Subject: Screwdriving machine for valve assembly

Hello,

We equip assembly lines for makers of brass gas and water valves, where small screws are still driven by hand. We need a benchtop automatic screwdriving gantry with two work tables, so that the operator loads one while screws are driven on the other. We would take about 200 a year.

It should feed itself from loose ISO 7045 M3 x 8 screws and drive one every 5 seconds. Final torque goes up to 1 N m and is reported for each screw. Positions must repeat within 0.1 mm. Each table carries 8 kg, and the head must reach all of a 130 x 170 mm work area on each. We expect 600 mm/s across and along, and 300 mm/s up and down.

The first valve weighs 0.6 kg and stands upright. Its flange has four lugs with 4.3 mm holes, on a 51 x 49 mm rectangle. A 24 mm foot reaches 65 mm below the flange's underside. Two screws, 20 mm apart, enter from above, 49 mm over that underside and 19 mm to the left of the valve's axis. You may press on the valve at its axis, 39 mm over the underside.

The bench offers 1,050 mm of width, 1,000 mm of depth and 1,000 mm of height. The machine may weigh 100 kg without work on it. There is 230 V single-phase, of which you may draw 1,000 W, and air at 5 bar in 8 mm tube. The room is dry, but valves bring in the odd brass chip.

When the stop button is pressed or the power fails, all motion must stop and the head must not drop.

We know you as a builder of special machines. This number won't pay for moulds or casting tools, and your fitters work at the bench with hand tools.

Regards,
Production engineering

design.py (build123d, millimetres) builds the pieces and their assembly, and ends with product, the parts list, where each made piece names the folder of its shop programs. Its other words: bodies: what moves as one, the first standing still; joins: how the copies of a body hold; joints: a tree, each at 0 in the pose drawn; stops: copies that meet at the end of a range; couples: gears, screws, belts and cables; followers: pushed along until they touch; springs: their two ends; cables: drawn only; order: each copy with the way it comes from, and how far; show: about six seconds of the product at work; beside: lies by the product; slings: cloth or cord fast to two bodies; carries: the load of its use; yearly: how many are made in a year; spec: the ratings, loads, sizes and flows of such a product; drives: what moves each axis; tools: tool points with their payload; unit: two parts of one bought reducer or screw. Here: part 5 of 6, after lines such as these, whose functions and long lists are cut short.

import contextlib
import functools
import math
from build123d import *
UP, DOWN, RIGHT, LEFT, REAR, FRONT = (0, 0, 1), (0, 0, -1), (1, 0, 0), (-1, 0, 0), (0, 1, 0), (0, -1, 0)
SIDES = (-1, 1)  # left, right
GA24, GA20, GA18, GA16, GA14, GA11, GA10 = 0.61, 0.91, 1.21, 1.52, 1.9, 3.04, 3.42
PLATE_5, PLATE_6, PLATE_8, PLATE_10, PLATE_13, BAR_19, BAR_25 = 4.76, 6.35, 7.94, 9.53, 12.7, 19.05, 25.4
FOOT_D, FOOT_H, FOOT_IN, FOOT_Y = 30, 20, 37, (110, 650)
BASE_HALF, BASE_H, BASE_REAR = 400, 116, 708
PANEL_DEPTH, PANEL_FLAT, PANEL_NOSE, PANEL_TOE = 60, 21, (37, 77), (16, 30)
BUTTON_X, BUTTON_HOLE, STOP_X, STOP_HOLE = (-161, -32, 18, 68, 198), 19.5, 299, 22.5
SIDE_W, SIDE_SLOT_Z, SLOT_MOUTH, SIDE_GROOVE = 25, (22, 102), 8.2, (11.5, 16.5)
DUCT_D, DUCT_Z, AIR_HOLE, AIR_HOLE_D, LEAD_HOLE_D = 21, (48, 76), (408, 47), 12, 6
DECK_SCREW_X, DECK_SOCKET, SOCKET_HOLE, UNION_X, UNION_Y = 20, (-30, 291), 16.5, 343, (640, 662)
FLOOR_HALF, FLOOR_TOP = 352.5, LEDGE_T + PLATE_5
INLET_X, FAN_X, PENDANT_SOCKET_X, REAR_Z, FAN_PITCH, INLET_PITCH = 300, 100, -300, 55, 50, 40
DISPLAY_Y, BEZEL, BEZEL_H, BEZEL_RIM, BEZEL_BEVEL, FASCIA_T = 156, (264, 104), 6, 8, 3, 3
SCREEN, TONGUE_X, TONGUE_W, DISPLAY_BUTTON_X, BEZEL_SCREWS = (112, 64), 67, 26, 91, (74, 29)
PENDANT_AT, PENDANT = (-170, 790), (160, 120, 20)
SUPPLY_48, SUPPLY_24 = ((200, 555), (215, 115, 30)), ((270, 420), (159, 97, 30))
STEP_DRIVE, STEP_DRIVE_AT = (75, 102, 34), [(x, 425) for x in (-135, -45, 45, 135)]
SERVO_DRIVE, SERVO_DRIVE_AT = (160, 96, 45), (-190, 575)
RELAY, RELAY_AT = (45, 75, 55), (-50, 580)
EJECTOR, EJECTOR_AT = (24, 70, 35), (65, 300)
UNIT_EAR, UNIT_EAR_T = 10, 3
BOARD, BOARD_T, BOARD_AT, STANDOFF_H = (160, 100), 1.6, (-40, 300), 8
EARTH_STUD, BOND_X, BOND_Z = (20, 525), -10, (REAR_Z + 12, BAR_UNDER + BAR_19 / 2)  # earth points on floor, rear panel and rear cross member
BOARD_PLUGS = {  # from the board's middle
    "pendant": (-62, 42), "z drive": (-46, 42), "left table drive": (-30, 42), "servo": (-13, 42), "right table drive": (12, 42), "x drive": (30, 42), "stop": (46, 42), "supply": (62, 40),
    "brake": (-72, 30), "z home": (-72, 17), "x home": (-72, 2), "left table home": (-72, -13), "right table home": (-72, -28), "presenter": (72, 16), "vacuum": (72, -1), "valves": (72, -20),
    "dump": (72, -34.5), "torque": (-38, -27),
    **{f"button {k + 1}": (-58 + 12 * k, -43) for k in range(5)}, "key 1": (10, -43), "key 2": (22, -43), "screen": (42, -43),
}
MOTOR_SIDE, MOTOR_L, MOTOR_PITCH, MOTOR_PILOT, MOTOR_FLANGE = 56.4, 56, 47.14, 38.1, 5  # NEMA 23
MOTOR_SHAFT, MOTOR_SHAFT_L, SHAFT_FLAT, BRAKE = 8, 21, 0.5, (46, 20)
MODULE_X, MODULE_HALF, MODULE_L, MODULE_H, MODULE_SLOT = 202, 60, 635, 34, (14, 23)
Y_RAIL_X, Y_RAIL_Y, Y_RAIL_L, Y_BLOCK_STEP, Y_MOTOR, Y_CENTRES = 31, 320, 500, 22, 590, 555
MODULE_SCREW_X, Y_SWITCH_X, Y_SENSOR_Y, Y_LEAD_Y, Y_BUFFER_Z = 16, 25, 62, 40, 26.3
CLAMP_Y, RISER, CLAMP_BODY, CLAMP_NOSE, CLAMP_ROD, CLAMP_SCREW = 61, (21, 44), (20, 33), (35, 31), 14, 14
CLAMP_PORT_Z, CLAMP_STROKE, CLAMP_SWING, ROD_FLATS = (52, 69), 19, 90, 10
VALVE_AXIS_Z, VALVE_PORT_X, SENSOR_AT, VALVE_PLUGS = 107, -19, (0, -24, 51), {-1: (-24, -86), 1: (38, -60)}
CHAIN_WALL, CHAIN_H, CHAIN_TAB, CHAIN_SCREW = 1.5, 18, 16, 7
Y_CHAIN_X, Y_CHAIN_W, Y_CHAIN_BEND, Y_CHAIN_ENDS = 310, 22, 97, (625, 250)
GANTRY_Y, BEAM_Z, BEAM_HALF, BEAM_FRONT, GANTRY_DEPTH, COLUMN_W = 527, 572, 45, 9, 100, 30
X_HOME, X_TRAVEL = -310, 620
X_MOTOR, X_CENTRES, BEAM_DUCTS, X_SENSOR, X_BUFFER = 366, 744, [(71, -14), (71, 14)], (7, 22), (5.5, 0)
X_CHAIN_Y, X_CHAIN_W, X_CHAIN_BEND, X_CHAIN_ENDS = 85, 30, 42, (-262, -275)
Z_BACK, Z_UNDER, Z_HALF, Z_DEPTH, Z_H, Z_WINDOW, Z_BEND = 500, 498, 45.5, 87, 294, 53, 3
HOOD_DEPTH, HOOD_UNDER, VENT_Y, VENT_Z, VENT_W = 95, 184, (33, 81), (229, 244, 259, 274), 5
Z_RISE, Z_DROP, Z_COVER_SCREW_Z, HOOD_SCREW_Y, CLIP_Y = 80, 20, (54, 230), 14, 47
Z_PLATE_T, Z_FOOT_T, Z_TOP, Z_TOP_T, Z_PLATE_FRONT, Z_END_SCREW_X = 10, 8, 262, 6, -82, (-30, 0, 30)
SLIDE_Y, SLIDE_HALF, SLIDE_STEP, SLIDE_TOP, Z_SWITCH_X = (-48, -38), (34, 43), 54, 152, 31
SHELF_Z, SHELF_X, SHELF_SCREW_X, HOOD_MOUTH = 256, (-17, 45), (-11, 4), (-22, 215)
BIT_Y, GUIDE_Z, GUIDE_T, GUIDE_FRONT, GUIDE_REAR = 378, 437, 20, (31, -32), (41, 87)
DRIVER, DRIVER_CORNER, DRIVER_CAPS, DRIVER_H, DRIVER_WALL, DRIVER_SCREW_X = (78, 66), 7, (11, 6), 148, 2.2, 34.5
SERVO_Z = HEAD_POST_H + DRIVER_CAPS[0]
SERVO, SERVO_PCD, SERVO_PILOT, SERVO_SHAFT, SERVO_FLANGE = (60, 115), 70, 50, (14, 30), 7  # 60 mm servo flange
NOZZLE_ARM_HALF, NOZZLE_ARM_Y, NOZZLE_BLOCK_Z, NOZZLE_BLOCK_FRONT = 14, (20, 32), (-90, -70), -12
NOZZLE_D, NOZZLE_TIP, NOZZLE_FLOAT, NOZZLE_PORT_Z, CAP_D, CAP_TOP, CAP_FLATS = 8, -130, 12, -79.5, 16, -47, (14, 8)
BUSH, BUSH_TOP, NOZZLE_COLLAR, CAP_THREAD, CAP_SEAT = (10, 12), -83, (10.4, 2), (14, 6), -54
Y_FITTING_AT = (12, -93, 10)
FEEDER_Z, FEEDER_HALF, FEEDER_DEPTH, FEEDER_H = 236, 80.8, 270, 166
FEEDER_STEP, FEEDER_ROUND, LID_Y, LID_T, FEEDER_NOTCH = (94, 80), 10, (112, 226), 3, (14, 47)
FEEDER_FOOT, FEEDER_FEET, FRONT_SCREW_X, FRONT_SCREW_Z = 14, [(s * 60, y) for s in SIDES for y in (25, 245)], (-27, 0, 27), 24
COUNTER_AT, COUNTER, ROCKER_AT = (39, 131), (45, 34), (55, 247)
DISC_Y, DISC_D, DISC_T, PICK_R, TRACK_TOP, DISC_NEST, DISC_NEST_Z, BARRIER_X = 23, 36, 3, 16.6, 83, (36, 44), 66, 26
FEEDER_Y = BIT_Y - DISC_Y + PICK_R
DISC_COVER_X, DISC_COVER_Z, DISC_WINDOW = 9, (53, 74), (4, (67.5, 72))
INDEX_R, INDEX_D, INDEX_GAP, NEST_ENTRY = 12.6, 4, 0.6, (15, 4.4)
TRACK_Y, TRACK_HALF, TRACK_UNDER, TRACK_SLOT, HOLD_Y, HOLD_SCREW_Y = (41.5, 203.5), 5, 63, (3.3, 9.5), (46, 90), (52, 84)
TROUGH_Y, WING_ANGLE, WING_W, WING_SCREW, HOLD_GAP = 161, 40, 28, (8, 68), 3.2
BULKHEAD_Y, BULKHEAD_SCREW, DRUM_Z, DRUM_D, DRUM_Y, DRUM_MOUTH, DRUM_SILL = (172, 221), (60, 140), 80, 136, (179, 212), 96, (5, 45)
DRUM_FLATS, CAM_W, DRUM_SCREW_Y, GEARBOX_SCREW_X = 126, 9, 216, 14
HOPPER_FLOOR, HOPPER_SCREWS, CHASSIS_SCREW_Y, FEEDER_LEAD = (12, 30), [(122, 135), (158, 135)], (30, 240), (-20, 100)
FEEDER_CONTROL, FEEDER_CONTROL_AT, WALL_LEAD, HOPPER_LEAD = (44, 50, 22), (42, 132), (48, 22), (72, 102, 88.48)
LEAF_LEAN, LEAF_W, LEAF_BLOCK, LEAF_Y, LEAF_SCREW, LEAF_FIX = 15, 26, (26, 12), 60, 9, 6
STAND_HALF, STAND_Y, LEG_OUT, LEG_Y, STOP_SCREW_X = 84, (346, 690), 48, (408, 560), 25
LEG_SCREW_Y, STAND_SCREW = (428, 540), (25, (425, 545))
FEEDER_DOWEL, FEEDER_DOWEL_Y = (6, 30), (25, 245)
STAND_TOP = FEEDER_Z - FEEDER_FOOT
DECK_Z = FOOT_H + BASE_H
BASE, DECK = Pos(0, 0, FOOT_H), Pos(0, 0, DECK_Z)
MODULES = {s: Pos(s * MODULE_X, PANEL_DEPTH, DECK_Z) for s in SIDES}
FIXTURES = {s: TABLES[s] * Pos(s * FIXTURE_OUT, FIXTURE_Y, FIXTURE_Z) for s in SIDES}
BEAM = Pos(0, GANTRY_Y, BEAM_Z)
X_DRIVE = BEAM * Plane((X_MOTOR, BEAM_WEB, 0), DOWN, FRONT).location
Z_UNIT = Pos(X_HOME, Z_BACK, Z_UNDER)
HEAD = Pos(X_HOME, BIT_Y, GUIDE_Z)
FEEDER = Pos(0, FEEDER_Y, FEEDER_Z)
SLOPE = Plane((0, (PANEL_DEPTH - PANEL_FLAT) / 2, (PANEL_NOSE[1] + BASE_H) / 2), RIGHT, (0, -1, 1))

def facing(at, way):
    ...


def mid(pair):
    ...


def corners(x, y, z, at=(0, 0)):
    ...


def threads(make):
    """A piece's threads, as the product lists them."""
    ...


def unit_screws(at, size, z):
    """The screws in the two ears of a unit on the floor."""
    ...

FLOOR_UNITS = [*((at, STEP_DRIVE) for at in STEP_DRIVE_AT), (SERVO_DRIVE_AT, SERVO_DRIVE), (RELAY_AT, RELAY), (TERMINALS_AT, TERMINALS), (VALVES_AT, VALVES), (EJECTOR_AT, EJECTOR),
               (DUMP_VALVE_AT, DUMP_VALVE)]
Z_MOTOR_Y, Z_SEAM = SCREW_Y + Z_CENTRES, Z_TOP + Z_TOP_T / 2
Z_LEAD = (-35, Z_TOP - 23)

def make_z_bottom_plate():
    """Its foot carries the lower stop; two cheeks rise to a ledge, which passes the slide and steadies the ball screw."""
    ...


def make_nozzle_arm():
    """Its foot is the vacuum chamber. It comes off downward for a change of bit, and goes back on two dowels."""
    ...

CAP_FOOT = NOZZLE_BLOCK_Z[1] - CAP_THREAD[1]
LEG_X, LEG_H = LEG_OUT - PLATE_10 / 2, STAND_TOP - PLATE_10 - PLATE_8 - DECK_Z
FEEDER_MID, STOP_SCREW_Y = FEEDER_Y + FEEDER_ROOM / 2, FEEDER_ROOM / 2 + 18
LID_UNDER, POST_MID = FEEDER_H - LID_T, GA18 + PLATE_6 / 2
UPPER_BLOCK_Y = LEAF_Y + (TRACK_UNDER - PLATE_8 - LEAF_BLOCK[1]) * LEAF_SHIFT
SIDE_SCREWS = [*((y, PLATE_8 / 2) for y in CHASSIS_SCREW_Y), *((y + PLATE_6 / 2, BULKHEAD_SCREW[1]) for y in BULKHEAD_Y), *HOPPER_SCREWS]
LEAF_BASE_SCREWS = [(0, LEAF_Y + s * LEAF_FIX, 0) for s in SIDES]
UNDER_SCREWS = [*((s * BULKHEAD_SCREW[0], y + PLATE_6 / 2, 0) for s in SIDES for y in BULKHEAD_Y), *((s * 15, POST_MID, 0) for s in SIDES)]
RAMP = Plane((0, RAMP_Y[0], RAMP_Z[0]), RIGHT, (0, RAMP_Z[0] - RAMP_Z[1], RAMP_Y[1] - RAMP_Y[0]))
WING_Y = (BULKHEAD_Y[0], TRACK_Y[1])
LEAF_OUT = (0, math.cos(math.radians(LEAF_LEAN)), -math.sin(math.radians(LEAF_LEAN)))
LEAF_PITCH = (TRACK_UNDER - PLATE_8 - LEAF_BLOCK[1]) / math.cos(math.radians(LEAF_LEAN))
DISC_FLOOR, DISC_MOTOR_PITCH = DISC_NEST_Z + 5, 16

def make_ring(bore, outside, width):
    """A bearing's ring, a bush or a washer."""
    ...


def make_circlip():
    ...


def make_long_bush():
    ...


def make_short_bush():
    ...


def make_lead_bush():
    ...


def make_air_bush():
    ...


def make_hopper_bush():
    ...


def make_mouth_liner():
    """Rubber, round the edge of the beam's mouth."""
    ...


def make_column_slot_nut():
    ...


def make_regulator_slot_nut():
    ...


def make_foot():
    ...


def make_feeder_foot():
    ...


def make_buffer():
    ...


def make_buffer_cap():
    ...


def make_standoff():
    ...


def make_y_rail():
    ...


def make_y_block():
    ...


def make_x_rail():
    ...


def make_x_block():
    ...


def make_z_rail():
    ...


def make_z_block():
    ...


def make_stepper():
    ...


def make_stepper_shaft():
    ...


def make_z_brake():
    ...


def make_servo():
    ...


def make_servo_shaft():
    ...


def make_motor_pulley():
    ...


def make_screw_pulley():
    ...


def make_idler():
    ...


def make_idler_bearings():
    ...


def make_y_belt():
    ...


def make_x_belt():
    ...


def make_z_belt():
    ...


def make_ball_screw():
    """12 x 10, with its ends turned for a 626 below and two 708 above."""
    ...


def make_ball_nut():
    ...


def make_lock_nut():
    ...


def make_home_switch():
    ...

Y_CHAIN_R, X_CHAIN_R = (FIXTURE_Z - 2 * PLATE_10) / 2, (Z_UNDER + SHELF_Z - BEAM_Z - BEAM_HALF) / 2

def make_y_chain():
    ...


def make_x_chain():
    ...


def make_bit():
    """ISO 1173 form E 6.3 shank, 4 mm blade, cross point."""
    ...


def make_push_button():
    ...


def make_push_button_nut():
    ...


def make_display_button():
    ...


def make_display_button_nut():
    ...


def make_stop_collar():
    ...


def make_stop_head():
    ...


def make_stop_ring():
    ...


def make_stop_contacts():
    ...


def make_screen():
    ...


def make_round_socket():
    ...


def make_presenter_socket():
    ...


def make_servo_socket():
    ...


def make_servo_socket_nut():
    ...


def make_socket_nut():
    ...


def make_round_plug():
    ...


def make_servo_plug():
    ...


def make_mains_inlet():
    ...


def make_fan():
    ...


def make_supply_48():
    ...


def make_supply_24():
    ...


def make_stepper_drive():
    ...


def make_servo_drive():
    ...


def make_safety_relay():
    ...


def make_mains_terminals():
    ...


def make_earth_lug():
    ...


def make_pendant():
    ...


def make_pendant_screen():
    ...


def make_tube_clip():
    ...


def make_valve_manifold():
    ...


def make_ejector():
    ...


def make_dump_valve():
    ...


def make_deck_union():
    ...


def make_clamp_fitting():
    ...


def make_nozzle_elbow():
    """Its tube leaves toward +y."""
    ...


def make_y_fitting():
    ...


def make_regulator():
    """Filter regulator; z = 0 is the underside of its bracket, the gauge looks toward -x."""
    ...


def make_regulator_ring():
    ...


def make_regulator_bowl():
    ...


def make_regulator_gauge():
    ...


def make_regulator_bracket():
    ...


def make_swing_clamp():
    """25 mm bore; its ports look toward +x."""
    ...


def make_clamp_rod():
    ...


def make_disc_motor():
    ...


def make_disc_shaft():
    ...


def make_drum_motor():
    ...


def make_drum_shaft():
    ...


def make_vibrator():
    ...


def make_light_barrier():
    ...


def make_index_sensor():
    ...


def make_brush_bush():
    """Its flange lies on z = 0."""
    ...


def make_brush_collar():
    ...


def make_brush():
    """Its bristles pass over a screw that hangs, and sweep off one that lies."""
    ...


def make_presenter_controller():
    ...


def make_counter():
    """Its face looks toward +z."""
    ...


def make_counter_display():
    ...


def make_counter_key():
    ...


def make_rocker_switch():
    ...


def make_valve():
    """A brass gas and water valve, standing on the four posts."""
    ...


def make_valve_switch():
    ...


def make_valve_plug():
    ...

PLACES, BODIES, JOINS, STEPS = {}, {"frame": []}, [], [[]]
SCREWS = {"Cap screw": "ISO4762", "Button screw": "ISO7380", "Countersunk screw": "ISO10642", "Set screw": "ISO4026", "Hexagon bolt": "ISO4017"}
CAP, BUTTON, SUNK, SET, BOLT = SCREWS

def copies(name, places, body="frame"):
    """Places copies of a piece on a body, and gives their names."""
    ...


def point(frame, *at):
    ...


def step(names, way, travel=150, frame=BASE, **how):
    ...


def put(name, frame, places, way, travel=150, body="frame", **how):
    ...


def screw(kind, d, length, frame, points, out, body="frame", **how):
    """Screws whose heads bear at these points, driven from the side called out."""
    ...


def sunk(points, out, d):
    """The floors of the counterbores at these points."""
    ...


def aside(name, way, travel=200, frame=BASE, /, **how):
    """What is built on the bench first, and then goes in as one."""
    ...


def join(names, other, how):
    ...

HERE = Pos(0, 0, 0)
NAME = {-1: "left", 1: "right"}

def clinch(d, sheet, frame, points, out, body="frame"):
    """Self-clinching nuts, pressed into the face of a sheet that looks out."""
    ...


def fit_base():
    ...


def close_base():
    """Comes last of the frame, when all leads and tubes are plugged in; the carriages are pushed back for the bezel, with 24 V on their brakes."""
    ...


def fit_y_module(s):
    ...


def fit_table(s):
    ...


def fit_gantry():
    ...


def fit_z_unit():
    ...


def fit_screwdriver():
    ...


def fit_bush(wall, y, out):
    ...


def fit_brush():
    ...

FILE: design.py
def fit_presenter():
    top = Pos(0, 0, STAND_TOP)
    with aside("stand", UP):
        put("Stand foot", DECK, [HERE], UP)
        put("Stand leg", DECK, [Pos(s * LEG_X, 0, PLATE_8) for s in SIDES], UP)
        screw(SUNK, 3, 16, DECK, [(s * LEG_X, y, 0) for s in SIDES for y in LEG_SCREW_Y], DOWN)
    screw(CAP, 4, 16, DECK, [(s * STAND_SCREW[0], y, PLATE_8) for s in SIDES for y in STAND_SCREW[1]], UP)
    with aside("stand plate", UP, 60):
        plate = put("Stand plate", top, [HERE], UP)[0]
        join(put("Presenter dowel", top, [Pos(0, FEEDER_Y + y, 0.5 - PLATE_10) for y in FEEDER_DOWEL_Y], UP, 30), plate, "press")
    screw(SUNK, 4, 20, top, [(s * LEG_X, y, 0) for s in SIDES for y in LEG_SCREW_Y], UP)
    put("Stand stop", top, [Pos(0, FEEDER_MID, 0) * Rot(0, 0, a) for a in (0, 180)], UP, 60)
    screw(CAP, 4, 20, top, corners(STOP_SCREW_X, STOP_SCREW_Y, 12, (0, FEEDER_MID)), UP)
    with aside("presenter", None, path=[[0, 0, 25], [0, 330, 0]]):
        put("Presenter chassis", FEEDER, [HERE], UP)
        join(put("Presenter foot", FEEDER, [Pos(x, y, 0) for x, y in FEEDER_FEET], DOWN, 30), "Stand plate-1", "rests")
        put("Presenter controller", FEEDER, [Pos(*FEEDER_CONTROL_AT, PLATE_8)], UP)
        screw(BUTTON, 4, 10, FEEDER, unit_screws(FEEDER_CONTROL_AT, FEEDER_CONTROL, PLATE_8 + UNIT_EAR_T), UP)
        lower, upper = (Vector(0, y, z) for y, z in ((LEAF_Y, PLATE_8 + LEAF_BLOCK[1] / 2), (UPPER_BLOCK_Y, TRACK_UNDER - LEAF_BLOCK[1] / 2)))
        with aside("track", UP):
            put("Track", FEEDER, [HERE], UP)
            put("Leaf block", FEEDER, [Pos(upper)], DOWN, 40)
            screw(CAP, 3, 16, FEEDER, [upper + (0, s * LEAF_FIX, -LEAF_BLOCK[1] / 2) for s in SIDES], DOWN)
            put("Vibrator", FEEDER, [Plane(upper - (LEAF_W / 2, 0, 0), UP, LEFT).location], LEFT, 30)
            screw(BUTTON, 4, 6, FEEDER, [upper - (LEAF_W / 2 + 2, 0, 0)], LEFT)
            leaves = [FEEDER * Plane((lower + upper) / 2 + (0, s * LEAF_BLOCK[0] / 2, 0), RIGHT, Vector(LEAF_OUT) * s).location for s in SIDES]
            put("Track leaf", HERE, leaves, RIGHT, 60)
            put("Leaf base", FEEDER, [Pos(lower)], RIGHT, 60)
            for leaf in leaves:
                screw(BUTTON, 3, 6, leaf, corners(LEAF_SCREW, LEAF_PITCH / 2, GA24), UP)
        screw(CAP, 3, 16, FEEDER, LEAF_BASE_SCREWS, DOWN)
        disc = FEEDER * Pos(0, DISC_Y, DISC_NEST_Z) * Rot(0, 0, 90)
        with aside("disc unit", FRONT, 80):
            put("Disc nest", FEEDER, [HERE], UP)
            step(copies("Disc motor", [disc]) + copies("Disc motor shaft", [disc], "disc"), DOWN, 40)
            screw(CAP, 2, 8, FEEDER, corners(DISC_MOTOR_PITCH / 2, DISC_MOTOR_PITCH / 2, DISC_FLOOR, (0, DISC_Y)), UP)
            put("Index sensor", FEEDER, [Pos(-INDEX_R, DISC_Y, TRACK_TOP - DISC_T - INDEX_GAP)], DOWN, 40)
            put("Sensor nut", FEEDER, [Pos(-INDEX_R, DISC_Y, DISC_FLOOR)], UP, 20)
            put("Disc", FEEDER, [Pos(0, DISC_Y, TRACK_TOP)], UP, 40, "disc")
            screw(SET, 3, 4, FEEDER, [(0, DISC_Y + 1.99 - SHAFT_FLAT + 4, TRACK_TOP - 6.2)], REAR, "disc")
            put("Disc post", FEEDER, [HERE], DOWN, 80)
            put("Light barrier", FEEDER, [Pos(s * BARRIER_X, POST_MID, TRACK_TOP) for s in SIDES], UP, 40)
            screw(BUTTON, 3, 25, FEEDER, [(s * BARRIER_X, POST_MID, TRACK_TOP + 4) for s in SIDES], UP)
        with aside("hopper", REAR):
            hopper = put("Hopper", FEEDER, [HERE], UP)[0]
            join(put("Hopper ramp", FEEDER, [RAMP.location], UP), hopper, "weld")
            for s in SIDES:
                clinch(3, hopper, FEEDER, [(s * (FEEDER_HALF - GA16), y, z) for y, z in HOPPER_SCREWS], (-s, 0, 0))
            join(put("Hopper bush", FEEDER, [facing(HOPPER_LEAD, (1, 0, -1))], (1, 0, -1), 10), hopper, "press")
        for s in SIDES:
            put("Catch wing", FEEDER, [Pos(0, mid(WING_Y), 0) * Rot(0, 0, 90 - 90 * s)], (s, 0, 0), 40)
            screw(BUTTON, 3, 5, FEEDER, [(s * (TRACK_HALF + GA20), mid(WING_Y) + k * WING_SCREW[0], WING_SCREW[1]) for k in SIDES], (s, 0, 0))
        with aside("hopper wall", REAR, 120):
            fit_bush(put("Hopper wall", FEEDER, [Pos(0, BULKHEAD_Y[0], 0)], UP)[0], BULKHEAD_Y[0] + PLATE_6, REAR)
        with aside("drum unit", REAR, 120):
            drum = FEEDER * Plane((0, BULKHEAD_Y[1] + PLATE_6, DRUM_Z), RIGHT, FRONT).location
            fit_bush(put("Drum wall", FEEDER, [Pos(0, BULKHEAD_Y[1], 0)], UP)[0], BULKHEAD_Y[1], FRONT)
            step(copies("Drum motor", [drum]) + copies("Drum motor shaft", [drum], "drum"), REAR, 40)
            screw(SUNK, 3, 10, FEEDER, [(s * GEARBOX_SCREW_X, BULKHEAD_Y[1], DRUM_Z) for s in SIDES], FRONT)
            put("Drum", FEEDER, [Plane((0, DRUM_Y[0], DRUM_Z), RIGHT, REAR).location], FRONT, 40, "drum")
            screw(SET, 4, 6, FEEDER, [(2.99 - SHAFT_FLAT + 6, DRUM_SCREW_Y, DRUM_Z)], RIGHT, "drum")
        screw(CAP, 3, 16, FEEDER, UNDER_SCREWS, DOWN)
        fit_brush()
        put("Hold-down", FEEDER, [HERE], RIGHT, 30)
        screw(CAP, 3, 10, FEEDER, sunk([(TRACK_HALF + 7, y, TRACK_UNDER + 4) for y in HOLD_SCREW_Y], RIGHT, 3), RIGHT)
        for s in SIDES:
            face = s * (FEEDER_HALF + GA18)
            put("Presenter side", FEEDER, [Pos(min(face, face - s * GA18), 0, 0)], (s, 0, 0), 40)
            screw(BUTTON, 3, 6, FEEDER, [(face, y, z) for y, z in SIDE_SCREWS], (s, 0, 0))
        put("Presenter front", FEEDER, [HERE], UP)
        screw(BUTTON, 3, 6, FEEDER, [*((x, 0, FRONT_SCREW_Z) for x in FRONT_SCREW_X)], FRONT)
        put("Disc cover", FEEDER, [HERE], FRONT, 30)
        screw(BUTTON, 3, 5, FEEDER, [(s * DISC_COVER_X, 0, z) for s in SIDES for z in DISC_COVER_Z], FRONT)
        counter = FEEDER * Plane((COUNTER_AT[0], FEEDER_STEP[0], COUNTER_AT[1]), RIGHT, FRONT).location
        panel = step(copies("Counter", [counter]) + copies("Counter display", [counter]) + copies("Counter key", [counter * Pos(x, -9, 0) for x in (-14, 0, 14)]), FRONT, 40)
        join(panel[:1], "Presenter front-1", "glue")
        put("Presenter back", FEEDER, [HERE], REAR, 60)
        screw(BUTTON, 3, 6, FEEDER, [(s * BULKHEAD_SCREW[0], FEEDER_DEPTH, PLATE_8 / 2) for s in SIDES], REAR)
        join(put("Rocker switch", FEEDER, [Pos(*ROCKER_AT, FEEDER_H)], UP, 30), "Presenter back-1", "snap")
    lid = put("Presenter lid", FEEDER, [Pos(0, 0, LID_UNDER)], UP, 30)
    JOINS.extend([lid[0], under, "rests"] for under in ("Hopper-1", "Hopper wall-1", "Drum wall-1"))
    put("Presenter plug", DECK, [Pos(*DECK_SOCKET, 0)], UP, 40)


fit_base()
for side in SIDES:
    fit_y_module(side)
fit_gantry()
fit_z_unit()
fit_screwdriver()
close_base()
for side in SIDES:
    fit_table(side)
fit_presenter()
put("Round plug", BASE, [facing((PENDANT_SOCKET_X, BASE_REAR + GA14, REAR_Z), REAR)], REAR, 40)
step(copies("Pendant", [Pos(*PENDANT_AT, 0)]) + copies("Pendant screen", [Pos(*PENDANT_AT, 0)]), UP)


AL, AL_PROFILE, STEEL, STAINLESS, ACETAL = "aluminium 6061-T6", "aluminium 6063-T6", "steel DC01", "stainless steel 304", "acetal (POM)"
SILVER, WHITE, CREAM, BLACK = "anodised aluminium", "#e6e5e1 paint", "#d8d09a plastic", "#1b1b1d paint"
MADE = {  # material, finish
    "Left side": (AL_PROFILE, SILVER), "Right side": (AL_PROFILE, SILVER), "Front panel": (AL_PROFILE, SILVER), "Panel cap": (STAINLESS, "stainless steel"),
    "Cross member": (AL, "aluminium"), "Front member": (AL, "aluminium"), "Left deck": ("mild steel S235", "#d2d0d5 paint"), "Right deck": ("mild steel S235", "#d2d0d5 paint"),
    "Left hatch": ("mild steel S235", "#d2d0d5 paint"), "Right hatch": ("mild steel S235", "#d2d0d5 paint"),
    "Floor": ("aluminium 5052-H32", "aluminium"), "Rear panel": (STEEL, "#d2d0d5 paint"), "Bezel": (AL, "copper"), "Fascia": ("acrylic", "#232327 plastic"), "Motion board": ("FR4", "green plastic"),
    "Tensioner": ("mild steel S235", "zinc steel"), "Belt jaw": (AL, "aluminium"), "Belt yoke": (AL, "aluminium"), "Stop block": (AL, "aluminium"), "Home flag": (STAINLESS, "stainless steel"),
    "Y body": (AL_PROFILE, SILVER), "Y cover": (AL_PROFILE, SILVER), "Y end plate": (STAINLESS, "stainless steel"), "Y carriage": (AL_PROFILE, SILVER),
    "Saddle": (AL, SILVER), "Table spacer": (AL, SILVER), "Table plate": (AL, "aluminium"), "Fixture plate": (AL, "aluminium"), "Locating post": ("stainless steel 303", "stainless steel"),
    "Nest": (ACETAL, CREAM), "Clamp riser": (ACETAL, CREAM), "Clamp arm": ("aluminium 7075-T6", "aluminium"), "Clamp pad": (ACETAL, CREAM), "Table chain bracket": (STAINLESS, "stainless steel"),
    "Left column": (AL_PROFILE, SILVER), "Right column": (AL_PROFILE, SILVER), "Column cover": ("aluminium 5052-H32", SILVER), "Column cap": ("aluminium 5052-H32", SILVER),
    "Beam": (AL_PROFILE, SILVER), "Beam cover": (AL_PROFILE, SILVER), "X carriage": (AL, SILVER), "Belt arm": (AL, "aluminium"),
    "Z back plate": (AL, SILVER), "Z bottom plate": (AL, BLACK), "Z top plate": (AL, BLACK), "Bearing housing": (AL, "aluminium"), "Z slide": (AL, SILVER), "Nut block": (AL, "aluminium"),
    "Z cover": (STAINLESS, "stainless steel"), "Motor hood": (STAINLESS, "stainless steel"), "Head chain bracket": (STAINLESS, "stainless steel"),
    "Guide plate": (AL, SILVER), "Driver post": (AL, SILVER), "Driver flange": (AL, BLACK), "Driver cover": (AL_PROFILE, "#0b4f86 paint"), "Driver cap": (AL, BLACK),
    "Spindle": ("stainless steel 303", "stainless steel"), "Nozzle arm": (AL, SILVER), "Nozzle": ("stainless steel 303", "stainless steel"), "Spring cap": ("stainless steel 303", "stainless steel"),
    "Bit spring": ("spring steel", "steel"), "Nozzle spring": ("spring steel", "steel"), "Sleeve spring": ("spring steel", "steel"),
    "Bit plunger": ("stainless steel 303", "stainless steel"), "Pull sleeve": ("stainless steel 303", "stainless steel"),
    "Stand foot": (AL, SILVER), "Stand leg": (AL, SILVER), "Stand plate": (AL, SILVER), "Stand stop": (AL, SILVER),
    "Presenter chassis": (AL, "aluminium"), "Presenter side": (STEEL, WHITE), "Presenter front": (STEEL, WHITE), "Presenter back": (STEEL, WHITE), "Presenter lid": ("acrylic", "#3d383c plastic"),
    "Hopper": (STAINLESS, "stainless steel"), "Hopper ramp": (STAINLESS, "stainless steel"), "Hopper wall": (AL, "aluminium"), "Drum wall": (AL, "aluminium"), "Drum": (ACETAL, "white plastic"),
    "Track": ("stainless steel 303", "stainless steel"), "Hold-down": (AL, "aluminium"), "Leaf base": (AL, "aluminium"), "Leaf block": (AL, "aluminium"), "Track leaf": ("stainless spring steel 301", "stainless steel"),
    "Disc post": (AL, "#77777a paint"), "Disc nest": (AL, "aluminium"), "Disc": ("stainless steel 303", "stainless steel"), "Disc cover": (STEEL, "#77777a paint"),
    "Catch wing": (STAINLESS, "stainless steel"), "Brush shaft": ("stainless steel 303", "stainless steel"), "Brush lever": ("mild steel S235", "zinc steel"), "Brush arm": (AL, "aluminium"),
}

STEPPER = "NEMA stepper motor 23, 56 x 56, D shaft 8, 1.2 N m, 2.8 A, with 24 V spring-applied brake 0.5 N m, rated for stops from 600 rpm"
Z_STEPPER = "NEMA stepper motor 23, 56 x 56, D shaft 8, 1.2 N m, 2.8 A, with 24 V spring-applied brake 0.5 N m"
SERVO_NAME = "AC servo motor 60 mm, 400 W, 1.27 N m, 3000 rpm, with encoder"
BALL_SCREW = "ball screw and nut 12 x 10, thread 213 long, ends machined"
IDLER = "toothed idler pulley HTD 3M, 20 teeth, 9 mm belt, with two sealed ball bearings, bore 5"
STOP_BUTTON = "mushroom emergency stop, chrome collar, 22 mm hole, two NC contacts 6 A"
REGULATOR = "air filter regulator G1/4, 0.5 to 8 bar, with gauge, bracket and 8 mm push-in fittings"
SWING_CLAMP = "pneumatic swing clamp cylinder, bore 25, 90 degrees, 19 mm stroke"
SOCKET, FEEDER_SOCKET = "round screw-lock panel socket M16, 8 poles, 250 V 5 A", "round screw-lock panel socket M16, keyed, 5 poles, 250 V 6 A"
SERVO_RECEPTACLE = "M17 hybrid servo receptacle, keyed, three pins and leading earth 630 V 14 A, four shielded signal pins"
BUFFER = "steel end stop 10 x 30 with polyurethane cap 90 Shore A, stud M4 x 5"
DISC_MOTOR, DRUM_MOTOR = "NEMA stepper motor 8, 20 x 30, D shaft 4, 0.016 N m", "DC gear motor 37 mm, 24 V 2 W, 15 rpm, 0.4 N m"
COUNTER_NAME, PENDANT_NAME = "three-digit counter display 24 V with keys, self-adhesive front", "touch teach pendant 7 inch, 24 V 4 W, RS-232"
VALVE = "brass workpiece, as the operator loads it"
Y_GUIDE, X_GUIDE, Z_GUIDE = "profile rail and two carriages miniature 15, 500 long, 4.61 kN", "profile rail and two carriages 15, 760 long, 11.4 kN", "profile rail and two carriages 15, 235 long, 11.4 kN"
GROUND, PLASTIC, METAL, RUBBER = ("bearing steel", "ground steel"), ("PA6", "black plastic"), ("brass", "nickel"), ("rubber", "black rubber")
BOUGHT = {  # function, name, material, finish, grams
    "Foot": (make_foot, "rubber foot with stud 30 x 20, M8 x 8, 39 kg", *RUBBER, 26),
    "Presenter foot": (make_feeder_foot, "rubber foot with stud 20 x 14, M4 x 7", *RUBBER, 7),
    "Buffer": (make_buffer, BUFFER, "steel", "zinc steel", 13), "Buffer cap": (make_buffer_cap, BUFFER, "TPU", "black rubber", 1),
    "Column slot nut": (make_column_slot_nut, "slot nut for slot 8, M8", "steel", "zinc steel", 8),
    "Regulator slot nut": (make_regulator_slot_nut, "slot nut for slot 8, M5", "steel", "zinc steel", 9),
    "Standoff": (make_standoff, "hexagon standoff M3 x 8, male and female", "brass", "brass", 2),
    "Y rail": (make_y_rail, Y_GUIDE, *GROUND, 530), "Y block": (make_y_block, Y_GUIDE, *GROUND, 59),
    "X rail": (make_x_rail, X_GUIDE, *GROUND, 1100), "X block": (make_x_block, X_GUIDE, *GROUND, 180),
    "Z rail": (make_z_rail, Z_GUIDE, *GROUND, 335), "Z block": (make_z_block, Z_GUIDE, *GROUND, 180),
    "Stepper": (make_stepper, STEPPER, "laminated steel", "black paint", 680), "Stepper shaft": (make_stepper_shaft, STEPPER, *GROUND, 20),
    "Stepper brake": (make_z_brake, STEPPER, "steel", "zinc steel", 200),
    "Z stepper": (make_stepper, Z_STEPPER, "laminated steel", "black paint", 680), "Z stepper shaft": (make_stepper_shaft, Z_STEPPER, *GROUND, 20),
    "Z brake": (make_z_brake, Z_STEPPER, "steel", "zinc steel", 200),
    "Servo": (make_servo, SERVO_NAME, "laminated steel", "black paint", 1250), "Servo shaft": (make_servo_shaft, SERVO_NAME, *GROUND, 55),
    "Motor pulley": (make_motor_pulley, "timing pulley HTD 3M, 20 teeth, 9 mm belt, bore 8", AL, "aluminium", 10),
    "Screw pulley": (make_screw_pulley, "timing pulley HTD 3M, 20 teeth, 9 mm belt, bore 6", AL, "aluminium", 11),
    "Idler": (make_idler, IDLER, AL, "aluminium", 7), "Idler bearings": (make_idler_bearings, IDLER, *GROUND, 7),
    "Y belt": (make_y_belt, "timing belt HTD 3M, 9 wide, steel cords, 1170 long", *RUBBER, 30),
    "X belt": (make_x_belt, "timing belt HTD 3M, 9 wide, steel cords, 1548 long", *RUBBER, 39),
    "Z belt": (make_z_belt, "timing belt HTD 3M, 9 wide, endless, 270 long", *RUBBER, 7),
    "Ball screw": (make_ball_screw, BALL_SCREW, *GROUND, 220), "Ball nut": (make_ball_nut, BALL_SCREW, *GROUND, 137),
    "Lock nut": (make_lock_nut, "bearing lock nut M8 x 1", "steel", "blackened steel", 3),
    "Thrust bearing inner ring": (make_ring, "angular contact ball bearing 708, 8 x 22 x 7", *GROUND, 4),
    "Thrust bearing outer ring": (make_ring, "angular contact ball bearing 708, 8 x 22 x 7", *GROUND, 8),
    "Home switch": (make_home_switch, "slotted optical sensor 24 V, 5 mm gap", *PLASTIC, 4),
    "Y chain": (make_y_chain, "cable chain 18 x 22, bend radius 32, with end brackets and strain-relief combs", *PLASTIC, 130),
    "X chain": (make_x_chain, "cable chain 18 x 30, bend radius 68, with end brackets and strain-relief combs", *PLASTIC, 150),
    "Bit": (make_bit, "screwdriver bit PH1, ISO 1173 E 6.3 shank, 4 mm blade, 127 long", "tool steel", "blackened steel", 16),
    "Circlip": (make_circlip, "shaft circlip DIN 471 12 x 1, groove 11.5 x 1.1", "spring steel", "blackened steel", 0.496),
    "Nozzle bush": (make_ring, "oil-free bronze bush 8 x 10 x 12", "sintered bronze", "bronze", 2.4),
    "Dowel bush": (make_ring, "brass locating bush 6 x 10 x 8", "brass", "brass", 3),
    "Push button": (make_push_button, "stainless push button switch with nut, 19 mm hole, 1 NO, 24 V 5 A", "stainless steel", "chrome", 25),
    "Push button nut": (make_push_button_nut, "stainless push button switch with nut, 19 mm hole, 1 NO, 24 V 5 A", *METAL, 4),
    "Display button": (make_display_button, "stainless push button switch with nut, 16 mm hole, 1 NO, 24 V 3 A", "stainless steel", "chrome", 15),
    "Display button nut": (make_display_button_nut, "stainless push button switch with nut, 16 mm hole, 1 NO, 24 V 3 A", *METAL, 3),
    "Stop button collar": (make_stop_collar, STOP_BUTTON, "zinc", "chrome", 14), "Stop button head": (make_stop_head, STOP_BUTTON, "PC", "#e0243c plastic", 14),
    "Stop button ring": (make_stop_ring, STOP_BUTTON, *PLASTIC, 4), "Stop button contacts": (make_stop_contacts, STOP_BUTTON, *PLASTIC, 28),
    "Screen": (make_screen, "touch display module 5 inch, 24 V 3 W, serial", "glass", "#4b5053 plastic", 130),
    "Round socket": (make_round_socket, SOCKET, *METAL, 11), "Socket nut": (make_socket_nut, SOCKET, *METAL, 2),
    "Round plug": (make_round_plug, "round screw-lock cable plug M16, 8 poles, 250 V 5 A", *METAL, 18),
    "Presenter socket": (make_presenter_socket, FEEDER_SOCKET, *METAL, 14), "Presenter socket nut": (make_socket_nut, FEEDER_SOCKET, *METAL, 2),
    "Presenter plug": (make_round_plug, "round screw-lock cable plug M16, keyed, 5 poles, 250 V 6 A", *METAL, 18),
    "Servo socket": (make_servo_socket, SERVO_RECEPTACLE, *METAL, 14), "Servo socket nut": (make_servo_socket_nut, SERVO_RECEPTACLE, *METAL, 2),
    "Servo plug": (make_servo_plug, "moulded M17 hybrid servo cable plug, keyed, finger-safe female contacts 630 V 14 A, four shielded signal contacts", *PLASTIC, 32),
    "Mains inlet": (make_mains_inlet, "mains inlet C14 with two-pole switch and 6.3 A fuse, flange mounted, 250 V", *PLASTIC, 30),
    "Fan": (make_fan, "axial fan 60 x 60, 24 V 2 W, 28 m3/h", *PLASTIC, 45),
    "Motor supply": (make_supply_48, "enclosed power supply 48 V 350 W, 7.3 A, 215 x 115 x 30", "aluminium", "aluminium", 760),
    "Control supply": (make_supply_24, "enclosed power supply 24 V 150 W, 6.5 A, 159 x 97 x 30", "aluminium", "aluminium", 480),
    "Stepper drive": (make_stepper_drive, "microstepping driver 20 to 50 V, 4.2 A", "aluminium", "black paint", 280),
    "Servo drive": (make_servo_drive, "servo driver 230 V 400 W with torque control, and dynamic brake that shorts the motor's windings when power goes", "aluminium", "dark grey paint", 900),
    "Safety relay": (make_safety_relay, "safety relay 24 V, two channels, three contacts 230 V 8 A and one signal contact", "PC", "yellow plastic", 250),
    "Mains terminals": (make_mains_terminals, "covered terminal block 230 V 15 A, with earth bar", "PA6", "grey plastic", 60),
    "Pendant": (make_pendant, PENDANT_NAME, "ABS", "#26282a plastic", 380), "Pendant screen": (make_pendant_screen, PENDANT_NAME, "glass", "#4b5053 plastic", 40),
    "Earth lug": (make_earth_lug, "crimped ring terminal M4 for the earth wire", "copper", "tin", 1),
    "Long bush": (make_long_bush, "rubber sleeve grommet for a 21 mm hole, 33 long", *RUBBER, 2), "Short bush": (make_short_bush, "rubber sleeve grommet for a 21 mm hole, 8 long", *RUBBER, 1),
    "Lead bush": (make_lead_bush, "rubber sleeve grommet for a 10 mm hole, 9 long", *RUBBER, 0.3), "Air bush": (make_air_bush, "rubber sleeve grommet for a 12 mm hole, 25 long", *RUBBER, 0.8),
    "Hopper bush": (make_hopper_bush, "rubber sleeve grommet for a 6 mm hole", *RUBBER, 0.1), "Mouth liner": (make_mouth_liner, "rubber edge grommet strip, 190 long", *RUBBER, 4),
    "Tube clip": (make_tube_clip, "nylon P-clip 6 mm", *PLASTIC, 1),
    "Valve manifold": (make_valve_manifold, "manifold with three pneumatic solenoid valves 5/2, 24 V 2 W", "aluminium", "aluminium", 520),
    "Ejector": (make_ejector, "vacuum ejector with filter and 24 V vacuum switch", *PLASTIC, 110),
    "Dump valve": (make_dump_valve, "pneumatic solenoid exhaust valve 3/2, vents when off, 8 mm push-in fittings, 24 V 2 W", "aluminium", "aluminium", 170),
    "Deck union": (make_deck_union, "push-in bulkhead union, 4 mm tube, M10 x 1", *PLASTIC, 8),
    "Clamp fitting": (make_clamp_fitting, "push-in fitting M5, 4 mm tube", *PLASTIC, 4),
    "Nozzle elbow": (make_nozzle_elbow, "nickel-plated banjo elbow M5 for 4 mm tube", *METAL, 5),
    "Y fitting": (make_y_fitting, "push-in Y fitting, 6 mm to two 4 mm tubes", *PLASTIC, 8),
    "Regulator": (make_regulator, REGULATOR, "aluminium", "black paint", 170), "Regulator ring": (make_regulator_ring, REGULATOR, "acetal", "#e0303c plastic", 6),
    "Regulator bowl": (make_regulator_bowl, REGULATOR, "PC", "clear", 22), "Regulator gauge": (make_regulator_gauge, REGULATOR, "steel", "black paint", 55),
    "Regulator bracket": (make_regulator_bracket, REGULATOR, "steel", "zinc steel", 50),
    "Swing clamp": (make_swing_clamp, SWING_CLAMP, "aluminium", SILVER, 170), "Swing clamp rod": (make_clamp_rod, SWING_CLAMP, *GROUND, 100),
    "Disc motor": (make_disc_motor, DISC_MOTOR, "laminated steel", "black paint", 58), "Disc motor shaft": (make_disc_shaft, DISC_MOTOR, *GROUND, 2),
    "Drum motor": (make_drum_motor, DRUM_MOTOR, "steel", "zinc steel", 140), "Drum motor shaft": (make_drum_shaft, DRUM_MOTOR, *GROUND, 6),
    "Vibrator": (make_vibrator, "enclosed vibration motor 24 V 1 W", "steel", "zinc steel", 16),
    "Light barrier": (make_light_barrier, "miniature light barrier 24 V, sender or receiver", "PC", "#2547b8 plastic", 2),
    "Index sensor": (make_index_sensor, "inductive proximity sensor M4 x 0.5, 22 long, 24 V, range 1 mm", "stainless steel", "stainless steel", 2),
    "Brush": (make_brush, "replacement brush for screw presenters, nylon bristles, 24 wide", *PLASTIC, 3),
    "Brush bush": (make_brush_bush, "flanged plain bush 5 x 7 x 5, flange 11, plastic", "PA6", "dark grey plastic", 0.22),
    "Brush collar": (make_brush_collar, "shaft collar DIN 705, 5 x 10 x 6", "steel", "zinc steel", 2.6),
    "Presenter controller": (make_presenter_controller, "feeder controller module 24 V, one stepper and two DC motor drivers, two sensor inputs", "ABS", "black plastic", 60),
    "Counter": (make_counter, COUNTER_NAME, "PC", "#2a49b0 plastic", 22), "Counter display": (make_counter_display, COUNTER_NAME, "PC", "#3b3d40 plastic", 1),
    "Counter key": (make_counter_key, COUNTER_NAME, "PC", "white plastic", 0.1),
    "Rocker switch": (make_rocker_switch, "snap-in rocker switch 21 x 15, 6 A", *PLASTIC, 4),
    "Valve": (make_valve, VALVE, "brass", "brass", 620), "Valve switch": (make_valve_switch, VALVE, *PLASTIC, 8),
    "Valve plug": (make_valve_plug, "white two-pin housing on the workpiece's lead", "PA6", "white plastic", 1),
}
STANDARD = {
    "Fixture dowel": "ISO2338 6x16", "Z stop pin": "ISO2338 8x28", "Nut M5": "ISO4032 M5", "Nut M4": "ISO4032 M4", "Clinch nut M3": "CLINCH M3", "Clinch nut M4": "CLINCH M4", "Bit seal": "ORING 4x1.5", "Seal washer": "ISO7089 M4",
    "Steady bearing inner ring": "BEARING 626", "Steady bearing outer ring": "BEARING 626", "Dowel": "ISO2338 4x10", "Presenter dowel": "ISO2338 6x30", "Chuck ball": "BALL 3.5",
    "Sensor nut": "ISO4035 M4x0.5",
}

PIECES = {name: {"folder": name.lower().replace(" ", "_").replace("-", "_"), "material": material, "finish": finish} for name, (material, finish) in MADE.items()}
PIECES |= {name: {"bought": sold, "material": material, "finish": finish, "grams": grams} for name, (_, sold, material, finish, grams) in BOUGHT.items()}
PIECES |= {name: {"bought": sold} for name, sold in STANDARD.items()}
PIECES |= {name: {"bought": f"{SCREWS[kind]} {name.split()[-1]}", "finish": "stainless steel" if kind in (BUTTON, SUNK) else "blackened steel"} for name in PLACES for kind in SCREWS if name.startswith(kind + " M")}
THREADED = ("Foot", "Presenter foot", "Buffer", "Column slot nut", "Regulator slot nut", "Standoff", "Y block", "X block", "Z block", "Motor pulley", "Screw pulley", "Ball screw",
            "Lock nut", "Push button", "Push button nut", "Display button", "Display button nut", "Stop button collar", "Stop button ring", "Round socket", "Socket nut",
            "Round plug", "Servo plug", "Motor supply", "Control supply", "Deck union", "Clamp fitting", "Nozzle elbow", "Regulator", "Regulator ring", "Regulator bowl",
            "Regulator gauge", "Swing clamp", "Swing clamp rod", "Disc motor", "Drum motor", "Presenter socket", "Presenter socket nut", "Presenter plug", "Servo socket", "Servo socket nut",
            "Index sensor", "Brush collar")
for name in THREADED:
    PIECES[name]["threads"] = threads(BOUGHT[name][0])
for name in ("X chain", "Y chain", "X belt", "Y belt", "Z belt", "Track leaf"):  # a chain is stiff links on pins, and the leaves let the track shake 0.2 at 67 Hz
    PIECES[name]["flexible"] = True
for name in ("Valve", "Valve switch", "Valve plug"):
    PIECES[name]["prop"] = True
PIECES["Clinch nut M3"] |= {"material": "hardened stainless steel", "finish": "stainless steel"}  # the kind that is sold for 304 sheet
PIECES["Z bottom plate"]["threads"] = threads(make_z_bottom_plate)
PIECES["Nozzle arm"]["threads"] = [t for t in threads(make_nozzle_arm) if t["d"] == CAP_THREAD[0]]
PIECES["Spring cap"]["threads"] = [{"male": True, "d": CAP_THREAD[0], "pitch": 1, "from": (0, 0, CAP_FOOT), "to": (0, 0, NOZZLE_BLOCK_Z[1] - 2)}]


# ---------------------------------------------------------------- cables and tubes

CABLES = []
MAINS, MOTOR_LEAD, DC_LEAD, SIGNAL, THIN = (5.5, "grey rubber"), (5.5, "black rubber"), (5, "black rubber"), (4, "grey rubber"), (3, "black rubber")
AIR_8, AIR_6, AIR_4, SERVO_LEAD, EARTH, WIRE = (8, "clear"), (6, "clear"), (4, "clear"), (7.5, "#3fae2c plastic"), (2.5, "#9fc226 plastic"), (2.6, "black rubber")
TIGHT = 3.15  # bend radius in diameters

def cable(kind, *way, bend=TIGHT):
    """Runs through its corners, which it rounds. A name among them is the body that carries the next; a fourth number is a corner's own radius."""
    (d, finish), body, corners_ = kind, "frame", []
    for item in way:
        if isinstance(item, str):
            body = item
        else:
            corners_.append((body, Vector(*tuple(item)[:3]), item[3] if len(tuple(item)) > 3 else bend * d))
    legs = [b[1] - a[1] for a, b in zip(corners_, corners_[1:])]
    slopes = [0, *(math.tan(math.radians(a.get_angle(b)) / 2) for a, b in zip(legs, legs[1:])), 0]
    wanted = [radius * slope for (_, _, radius), slope in zip(corners_, slopes)]
    share = [min(1, leg.length / (a + b or 1)) for leg, a, b in zip(legs, wanted, wanted[1:])]
    through = []
    for k, (body, at, _) in enumerate(corners_):
        reach = wanted[k] * min(share[max(k - 1, 0):k + 1])
        for leg, side_ in [(legs[j], side_) for j, side_ in ((k - 1, -1), (k, 1)) if 0 <= j < len(legs)]:
            spot = at + leg.normalized() * reach * side_
            if not through or (spot - Vector(*through[-1][1])).length > 0.5:
                through.append([body, [round(v, 2) for v in spot], [round(v, 4) for v in leg.normalized()]])
    CABLES.append({"d": d, "finish": finish, "through": through})


def over(start, lane, *way):
    """Corners that go up or down from a terminal to a lane under the deck, and along it."""
    return [start, (*start[:2], lane), *((x, y, lane) for x, y in way)]


def link(kind, start, lane, *way):
    """From one terminal along a lane to another, which is the last of the way."""
    cable(kind, *over(start, lane, *way[:-1], way[-1][:2]), way[-1])


def on(unit, x, y, down=0):
    """A terminal on top of a unit on the floor, from its middle."""
    at, size = unit
    return (at[0] + x, at[1] + y, FOOT_H + FLOOR_TOP + size[2] - down)


def on_supply(unit, y):
    return on(unit, 8 - unit[1][0] / 2, y, unit[1][2] - 16)


def plug(name):
    return (BOARD_AT[0] + BOARD_PLUGS[name][0], BOARD_AT[1] + BOARD_PLUGS[name][1], FOOT_H + FLOOR_TOP + STANDOFF_H + BOARD_T)


def in_chain(frame, radius, lower, upper, across, inward, body):
    """Corners through a cable chain, from its fixed to its moving end."""
    r, low = radius - inward, CHAIN_H / 2 + inward
    return [point(frame, -lower, across, low), (*point(frame, r, across, low), r), body, (*point(frame, r, across, low + 2 * r), r), point(frame, -upper, across, low + 2 * r)]


DRIVES = dict(zip(("z", "left table", "right table", "x"), FLOOR_UNITS))
SERVO_UNIT, RELAY_UNIT, TERMINAL_UNIT, VALVE_UNIT, EJECTOR_UNIT, DUMP_UNIT = FLOOR_UNITS[4:]
LOW_LANE, SIGNAL_LANE, DC_LANE, AIR_LANE, MAINS_LANE = 82, 90, 97, 103, 110
REAR_LEVEL, COLUMN_MID = FOOT_H + REAR_Z, GANTRY_Y + GANTRY_DEPTH / 2


def wire_supplies():
    for k, colour in enumerate(("brown plastic", "blue plastic", EARTH[1])):
        end, x, y = on(TERMINAL_UNIT, 10 - 10 * k, 34), INLET_X - 8 + 8 * k, 664 - 5 * k
        under_brake = [(at_x, y, REAR_LEVEL - down) for at_x, down in ((x, 6), (x, 27), (end[0], 27), (end[0], 6))]  # the right Y motor's
        cable((EARTH[0], colour), (x, BASE_REAR + GA14 - 28, REAR_LEVEL - 6), *under_brake, (*end[:2], REAR_LEVEL - 6), end)
    lug = (EARTH_STUD[0], EARTH_STUD[1] + 14, FOOT_H + FLOOR_TOP + 2)
    cable(EARTH, *over(on(TERMINAL_UNIT, -10, -34), 64, (lug[0], lug[1] + 9)), (lug[0], lug[1] + 9, lug[2]), lug)
    for y, z, along in ((BASE_REAR, BOND_Z[0], 17), (BASE_REAR - BAR_25, BOND_Z[1], 0)):
        start = on(TERMINAL_UNIT, -10, along)
        cable(EARTH, start, (*start[:2], FOOT_H + z), (start[0], y - 2, FOOT_H + z), (BOND_X + 14, y - 2, FOOT_H + z))
    link(MAINS, on(TERMINAL_UNIT, 10, -34), MAINS_LANE, on_supply(SUPPLY_24, 30))
    link(MAINS, on(TERMINAL_UNIT, 0, 0), MAINS_LANE, on(RELAY_UNIT, 12, 20))
    link(MAINS, on(RELAY_UNIT, 12, -5), MAINS_LANE, on_supply(SUPPLY_48, 42))
    link(MAINS, on(RELAY_UNIT, -12, 28), MAINS_LANE, on(SERVO_UNIT, 65, 42))
    for k, unit in enumerate(DRIVES.values()):
        end = on(unit, 25, 45)
        start = on_supply(SUPPLY_48, 2 - 6 * k)
        link(DC_LEAD, start, DC_LANE, (end[0], start[1]), end)
    link(DC_LEAD, on_supply(SUPPLY_24, -36), DC_LANE, (plug("supply")[0], SUPPLY_24[0][1] - 36), plug("supply"))
    link(SIGNAL, on_supply(SUPPLY_24, -12), AIR_LANE, (-38, SUPPLY_24[0][1] - 12), on(RELAY_UNIT, 12, -31))
    cable(THIN, *over(on_supply(SUPPLY_24, 0), LOW_LANE, (FAN_X + 22, BASE_REAR - 40)), (FAN_X + 22, BASE_REAR - 13.5, LOW_LANE + 15))


def wire_controls():
    for axis, unit in DRIVES.items():
        start, end = plug(axis + " drive"), on(unit, -20, -45)
        link(SIGNAL, start, SIGNAL_LANE, end)
    link(SIGNAL, plug("servo"), AIR_LANE, on(SERVO_UNIT, 74, -42))
    link(SIGNAL, plug("torque"), DC_LANE, on(SERVO_UNIT, 65, -42))
    link(SIGNAL, plug("stop"), MAINS_LANE, on(RELAY_UNIT, -12, -31))
    link(SIGNAL, plug("valves"), SIGNAL_LANE, on(VALVE_UNIT, 0, -39))
    link(THIN, plug("dump"), SIGNAL_LANE, on(DUMP_UNIT, 8, -24))
    link(THIN, plug("vacuum"), LOW_LANE, on(EJECTOR_UNIT, 0, -29))
    link(SIGNAL, plug("presenter"), LOW_LANE - 10, (*DECK_SOCKET, DECK_Z - 10))
    link(SIGNAL, plug("screen"), DC_LANE, (0, DISPLAY_Y, DECK_Z + BEZEL_H - FASCIA_T - 13.5))
    cable(SIGNAL, *over(plug("pendant"), REAR_LEVEL, (-318, plug("pendant")[1]), (-318, 500)), (PENDANT_SOCKET_X, 545, REAR_LEVEL + 8), (PENDANT_SOCKET_X, 640, REAR_LEVEL + 8), (PENDANT_SOCKET_X, 670, REAR_LEVEL), (PENDANT_SOCKET_X, BASE_REAR + GA14 - 10, REAR_LEVEL))
    cable(DC_LEAD, (PENDANT_SOCKET_X, BASE_REAR + GA14 + 34, REAR_LEVEL), (PENDANT_SOCKET_X, PENDANT_AT[1], REAR_LEVEL), (PENDANT_SOCKET_X, PENDANT_AT[1], PENDANT[2] / 2), (PENDANT_AT[0] - PENDANT[0] / 2, PENDANT_AT[1], PENDANT[2] / 2), bend=6)
    slope = BASE * SLOPE.location
    for k, x in enumerate(BUTTON_X):
        end, behind = plug(f"button {k + 1}"), point(slope, x, 0, -48)
        cable(THIN, point(slope, x, 0, -30), behind, (x, 130 + 8 * k, behind[2]), (end[0], 210, behind[2]), (*end[:2], behind[2]), end)
    for k, s in enumerate(SIDES, 1):
        link(THIN, plug(f"key {k}"), AIR_LANE, (s * DISPLAY_BUTTON_X, DISPLAY_Y, DECK_Z + BEZEL_H - 24))
    behind = point(slope, STOP_X + 9, 0, -60)
    cable(SIGNAL, point(slope, STOP_X + 9, 0, -44), behind, (STOP_X + 9, 503, behind[2]), (RELAY_AT[0], 503, behind[2]), (RELAY_AT[0], RELAY_AT[1] - RELAY[1] / 2, behind[2]))


def wire_table(s):
    table, fixture, out, motor_y = NAME[s] + " table", FIXTURES[s], s * MODULE_X, PANEL_DEPTH + Y_MOTOR
    start = on(DRIVES[table], 0, 45)
    cable(MOTOR_LEAD, *over(start, AIR_LANE, *[(start[0], 530), (out, 530)] * (s > 0), (out, motor_y - 60), (out, motor_y - MOTOR_SIDE / 2)))
    start, beside, level = on(RELAY_UNIT, 3 * s - 3, 28), out - s * 52, DECK_Z - MOTOR_L - BRAKE[1] / 2
    cable(THIN, *over(start, AIR_LANE, (start[0], motor_y), (beside, motor_y)), (beside, motor_y, level), (out - s * BRAKE[0] / 2, motor_y, level))  # the brake's
    hole = point(MODULES[s], -Y_RAIL_X, Y_LEAD_Y, 18)
    cable(THIN, *over(plug(table + " home"), MAINS_LANE, hole[:2]), hole, point(MODULES[s], -Y_RAIL_X + 1, Y_SENSOR_Y - 5, 18))
    chain = Pos(s * Y_CHAIN_X, Y_CHAIN_BEND, DECK_Z) * Rot(0, 0, -90)
    for k, y in enumerate(UNION_Y):
        start, lane, across, arch = on(VALVE_UNIT, s * (12 + 14 * (1 - k)), 39), MAINS_LANE - 7 * k, s * (5 - 10 * k), DECK_Z + 42 + 5 * k
        link(AIR_4, start, lane, (start[0], 360 + 10 * k), (s * UNION_X, 360 + 10 * k), (s * UNION_X, y, DECK_Z - 12))
        behind, port = (s * Y_CHAIN_X + across, y + 20), point(fixture, s * (CLAMP_BODY[0] + 5), CLAMP_Y, CLAMP_PORT_Z[1 - k])
        rise = (behind[0], Y_CHAIN_ENDS[1] + 42 - 10 * k)
        cable(AIR_4, (s * UNION_X, y, DECK_Z + 2), (s * UNION_X, y, arch, 15), (*behind, arch, 15), (*behind, DECK_Z + CHAIN_H / 2, 15),
              *in_chain(chain, Y_CHAIN_R, Y_CHAIN_ENDS[0] - Y_CHAIN_BEND, Y_CHAIN_ENDS[1] - Y_CHAIN_BEND, across, 0, table)[1:-1],
              (*rise, DECK_Z + CHAIN_H / 2 + 2 * Y_CHAIN_R), (behind[0] - s * 12, port[1], port[2]), port, bend=6)
    for k, colour in zip(SIDES, ("orange plastic", "red plastic")):
        x, y = VALVE_PLUGS[s]
        cable((1.5, colour), table, *(point(fixture, *p) for p in ((2 * k, SENSOR_AT[1] - 7, SENSOR_AT[2] - 5), (2 * k, SENSOR_AT[1] - 19, SENSOR_AT[2] - 7), (x / 2 + 2 * k, y + 16, 3), (x + 2 * k, y + 12, 3), (x + 2 * k, y + 6, 3))), bend=5)


def up_the_column(s, outer, y, z, beam_y, beam_z=0):
    """Corners from the base's duct up the column to the beam's duct; the outer ones take the lower duct and the upper one."""
    x, low, high = s * (BASE_HALF + (25 if outer else 18)), FOOT_H + DUCT_Z[not outer] + z, BEAM_Z + BEAM_DUCTS[outer][1] + beam_z
    return [(x, COLUMN_MID + y, low), (x, GANTRY_Y + BEAM_DUCTS[outer][0] + beam_y, high)]


def to_the_head(outer, y, z, beam_y, beam_z, rise, across, inward):
    """Corners from the base's left duct through column, beam and chain."""
    column_ = up_the_column(-1, outer, y, z, beam_y, beam_z)
    chain = in_chain(BEAM * Pos(X_CHAIN_BEND, X_CHAIN_Y, BEAM_HALF), X_CHAIN_R, X_CHAIN_BEND - X_CHAIN_ENDS[0], X_CHAIN_BEND - X_CHAIN_ENDS[1], across, inward, "x")
    return [*column_, (rise - 14, *column_[1][1:]), (rise + 14, *chain[0][1:]), *chain[1:-1]], chain[-1][1:]


def wire_gantry():
    inside, at = SIDE_W + 35 - BASE_HALF, lambda *p: point(Z_UNIT, *p)
    column_ = up_the_column(1, True, 0, -2, 2)
    cable(MOTOR_LEAD, *over(on(DRIVES["x"], -20, 45), SIGNAL_LANE, (STEP_DRIVE_AT[3][0] - 20, 510), (280, 510)), (320, *column_[0][1:]), *column_, (X_MOTOR + MOTOR_SIDE / 2, *column_[1][1:]))
    start, column_, level = on(RELAY_UNIT, 6, 28), up_the_column(1, False, 0, 0, 2, -7.5), -MOTOR_L - BRAKE[1] / 2
    cable(THIN, *over(start, AIR_LANE), (150, start[1], column_[0][2]), (330, start[1], column_[0][2]), (330, *column_[0][1:]), *column_,
          point(X_DRIVE, 21.5, 26, -13), point(X_DRIVE, 21.5, 26, level), point(X_DRIVE, 14.7, 17.7, level))  # past the motor's corner to its brake
    way, (y, z) = to_the_head(True, -4.5, -2, -4, -1, -345, -1.5, -1)
    start = on(SERVO_UNIT, 72, way[0][1] - SERVO_DRIVE_AT[1])
    cable(SERVO_LEAD, *over(start, AIR_LANE, (inside + 55, start[1])), (inside + 5, *way[0][1:]), *way, (-385, y, z, 45), (-409, 545, 722, 70), (-378, 440, 772, 90), "z", (-345, 388, 774, 45), (X_HOME, BIT_Y, 756, 30), point(HEAD, 0, 0, SERVO_Z + DRIVER_H + DRIVER_CAPS[1] + 70))
    way, (y, z) = to_the_head(True, 4.5, -1, 4.5, 0, -345, 7, -2.5)
    start = on(DRIVES["z"], 20, STEP_DRIVE[1] / 2, 12)
    cable(MOTOR_LEAD, start, *((x, at_y, start[2]) for x, at_y in ((start[0], 500), (inside + 50, 500), (inside + 50, way[0][1]))), (inside, *way[0][1:]), *way, (X_HOME - 27, y, z), (X_HOME - 27, y, Z_UNDER + HOOD_MOUTH[1] - 3), at(-12, Z_MOTOR_Y + MOTOR_SIDE / 2, HOOD_MOUTH[1] - 3))
    way, (y, z) = to_the_head(False, -1.5, -4, -4, -2, -322, -9.5, 0)
    clip = at(-Z_HALF - GA16 - 7, CLIP_Y, Z_SEAM + 10)
    cable(AIR_6, *over(on(EJECTOR_UNIT, 0, 14), AIR_LANE, (EJECTOR_AT[0], 356)), (inside + 8, 356, way[0][2]), (inside + 8, *way[0][1:]), *way, (clip[0], y, z + 4), (clip[0], clip[1] + 16, clip[2]), (clip[0], clip[1] - 22, clip[2], 50),
          (-393, 450, 744, 150), "z", (-372, 358, 682, 300), (-322, 296, 595, 300), (*point(HEAD, *Y_FITTING_AT)[:2], 525, 150), point(HEAD, *Y_FITTING_AT[:2], Y_FITTING_AT[2] + 27))
    for s in SIDES:
        fitting, elbow = point(HEAD, Y_FITTING_AT[0] + s * 6.5, Y_FITTING_AT[1], Y_FITTING_AT[2] + 10), point(HEAD, s * (NOZZLE_ARM_HALF + 8.5), -4, NOZZLE_PORT_Z)
        cable(AIR_4, "z", fitting, (*fitting[:2], fitting[2] - 45), (elbow[0], elbow[1] - 48, elbow[2]), elbow, bend=12)
    for name, k, ends in (("z home", 0, [at(-22, HOOD_DEPTH - 12, HOOD_MOUTH[1] + 4), at(-36, HOOD_DEPTH - 24, HOOD_MOUTH[1] + 8), at(Z_LEAD[0], 10, Z_LEAD[1]), at(Z_LEAD[0], -20, Z_LEAD[1]), at(Z_LEAD[0], SLIDE_Y[1], Z_LEAD[1] + 5)]),
                          ("brake", 1, [at(-22, HOOD_DEPTH - 14, HOOD_MOUTH[1] + 4), at(0, HOOD_DEPTH - 14, Z_TOP - MOTOR_L - 10), at(0, Z_MOTOR_Y + BRAKE[0] / 2, Z_TOP - MOTOR_L - 10)])):
        way, (y, z) = to_the_head(False, 3.5 + 3.2 * k, 2, 2 + 3.5 * k, 2, -322, 5 + 4 * k, 3.5)
        cable(THIN, *over(plug(name), way[0][2], (inside - 5 * k, 345 + 5 * k), (inside - 5 * k, way[0][1])), *way, (X_HOME - 21 - 2 * k, y, z), at(-21 - 2 * k, y - Z_BACK, HOOD_MOUTH[1] + 4), *ends)
    low, hole = up_the_column(-1, False, -6.5, 2, 0)[0], point(BEAM, -BASE_HALF - 18, X_SENSOR[0] + 18, X_SENSOR[1])
    cable(THIN, *over(plug("x home"), low[2], (inside + 5, 340), (inside + 5, low[1])), low, (low[0], low[1], 480), hole, (8 - BASE_HALF, *hole[1:]), point(BEAM, 8 - BASE_HALF, X_SENSOR[0] + 5, X_SENSOR[1]))
    cap = SERVO_Z + DRIVER_H + DRIVER_CAPS[1]
    cable(MOTOR_LEAD, "z", point(HEAD, 0, 0, cap - 10), point(HEAD, 0, 0, SERVO_Z + SERVO[1]))
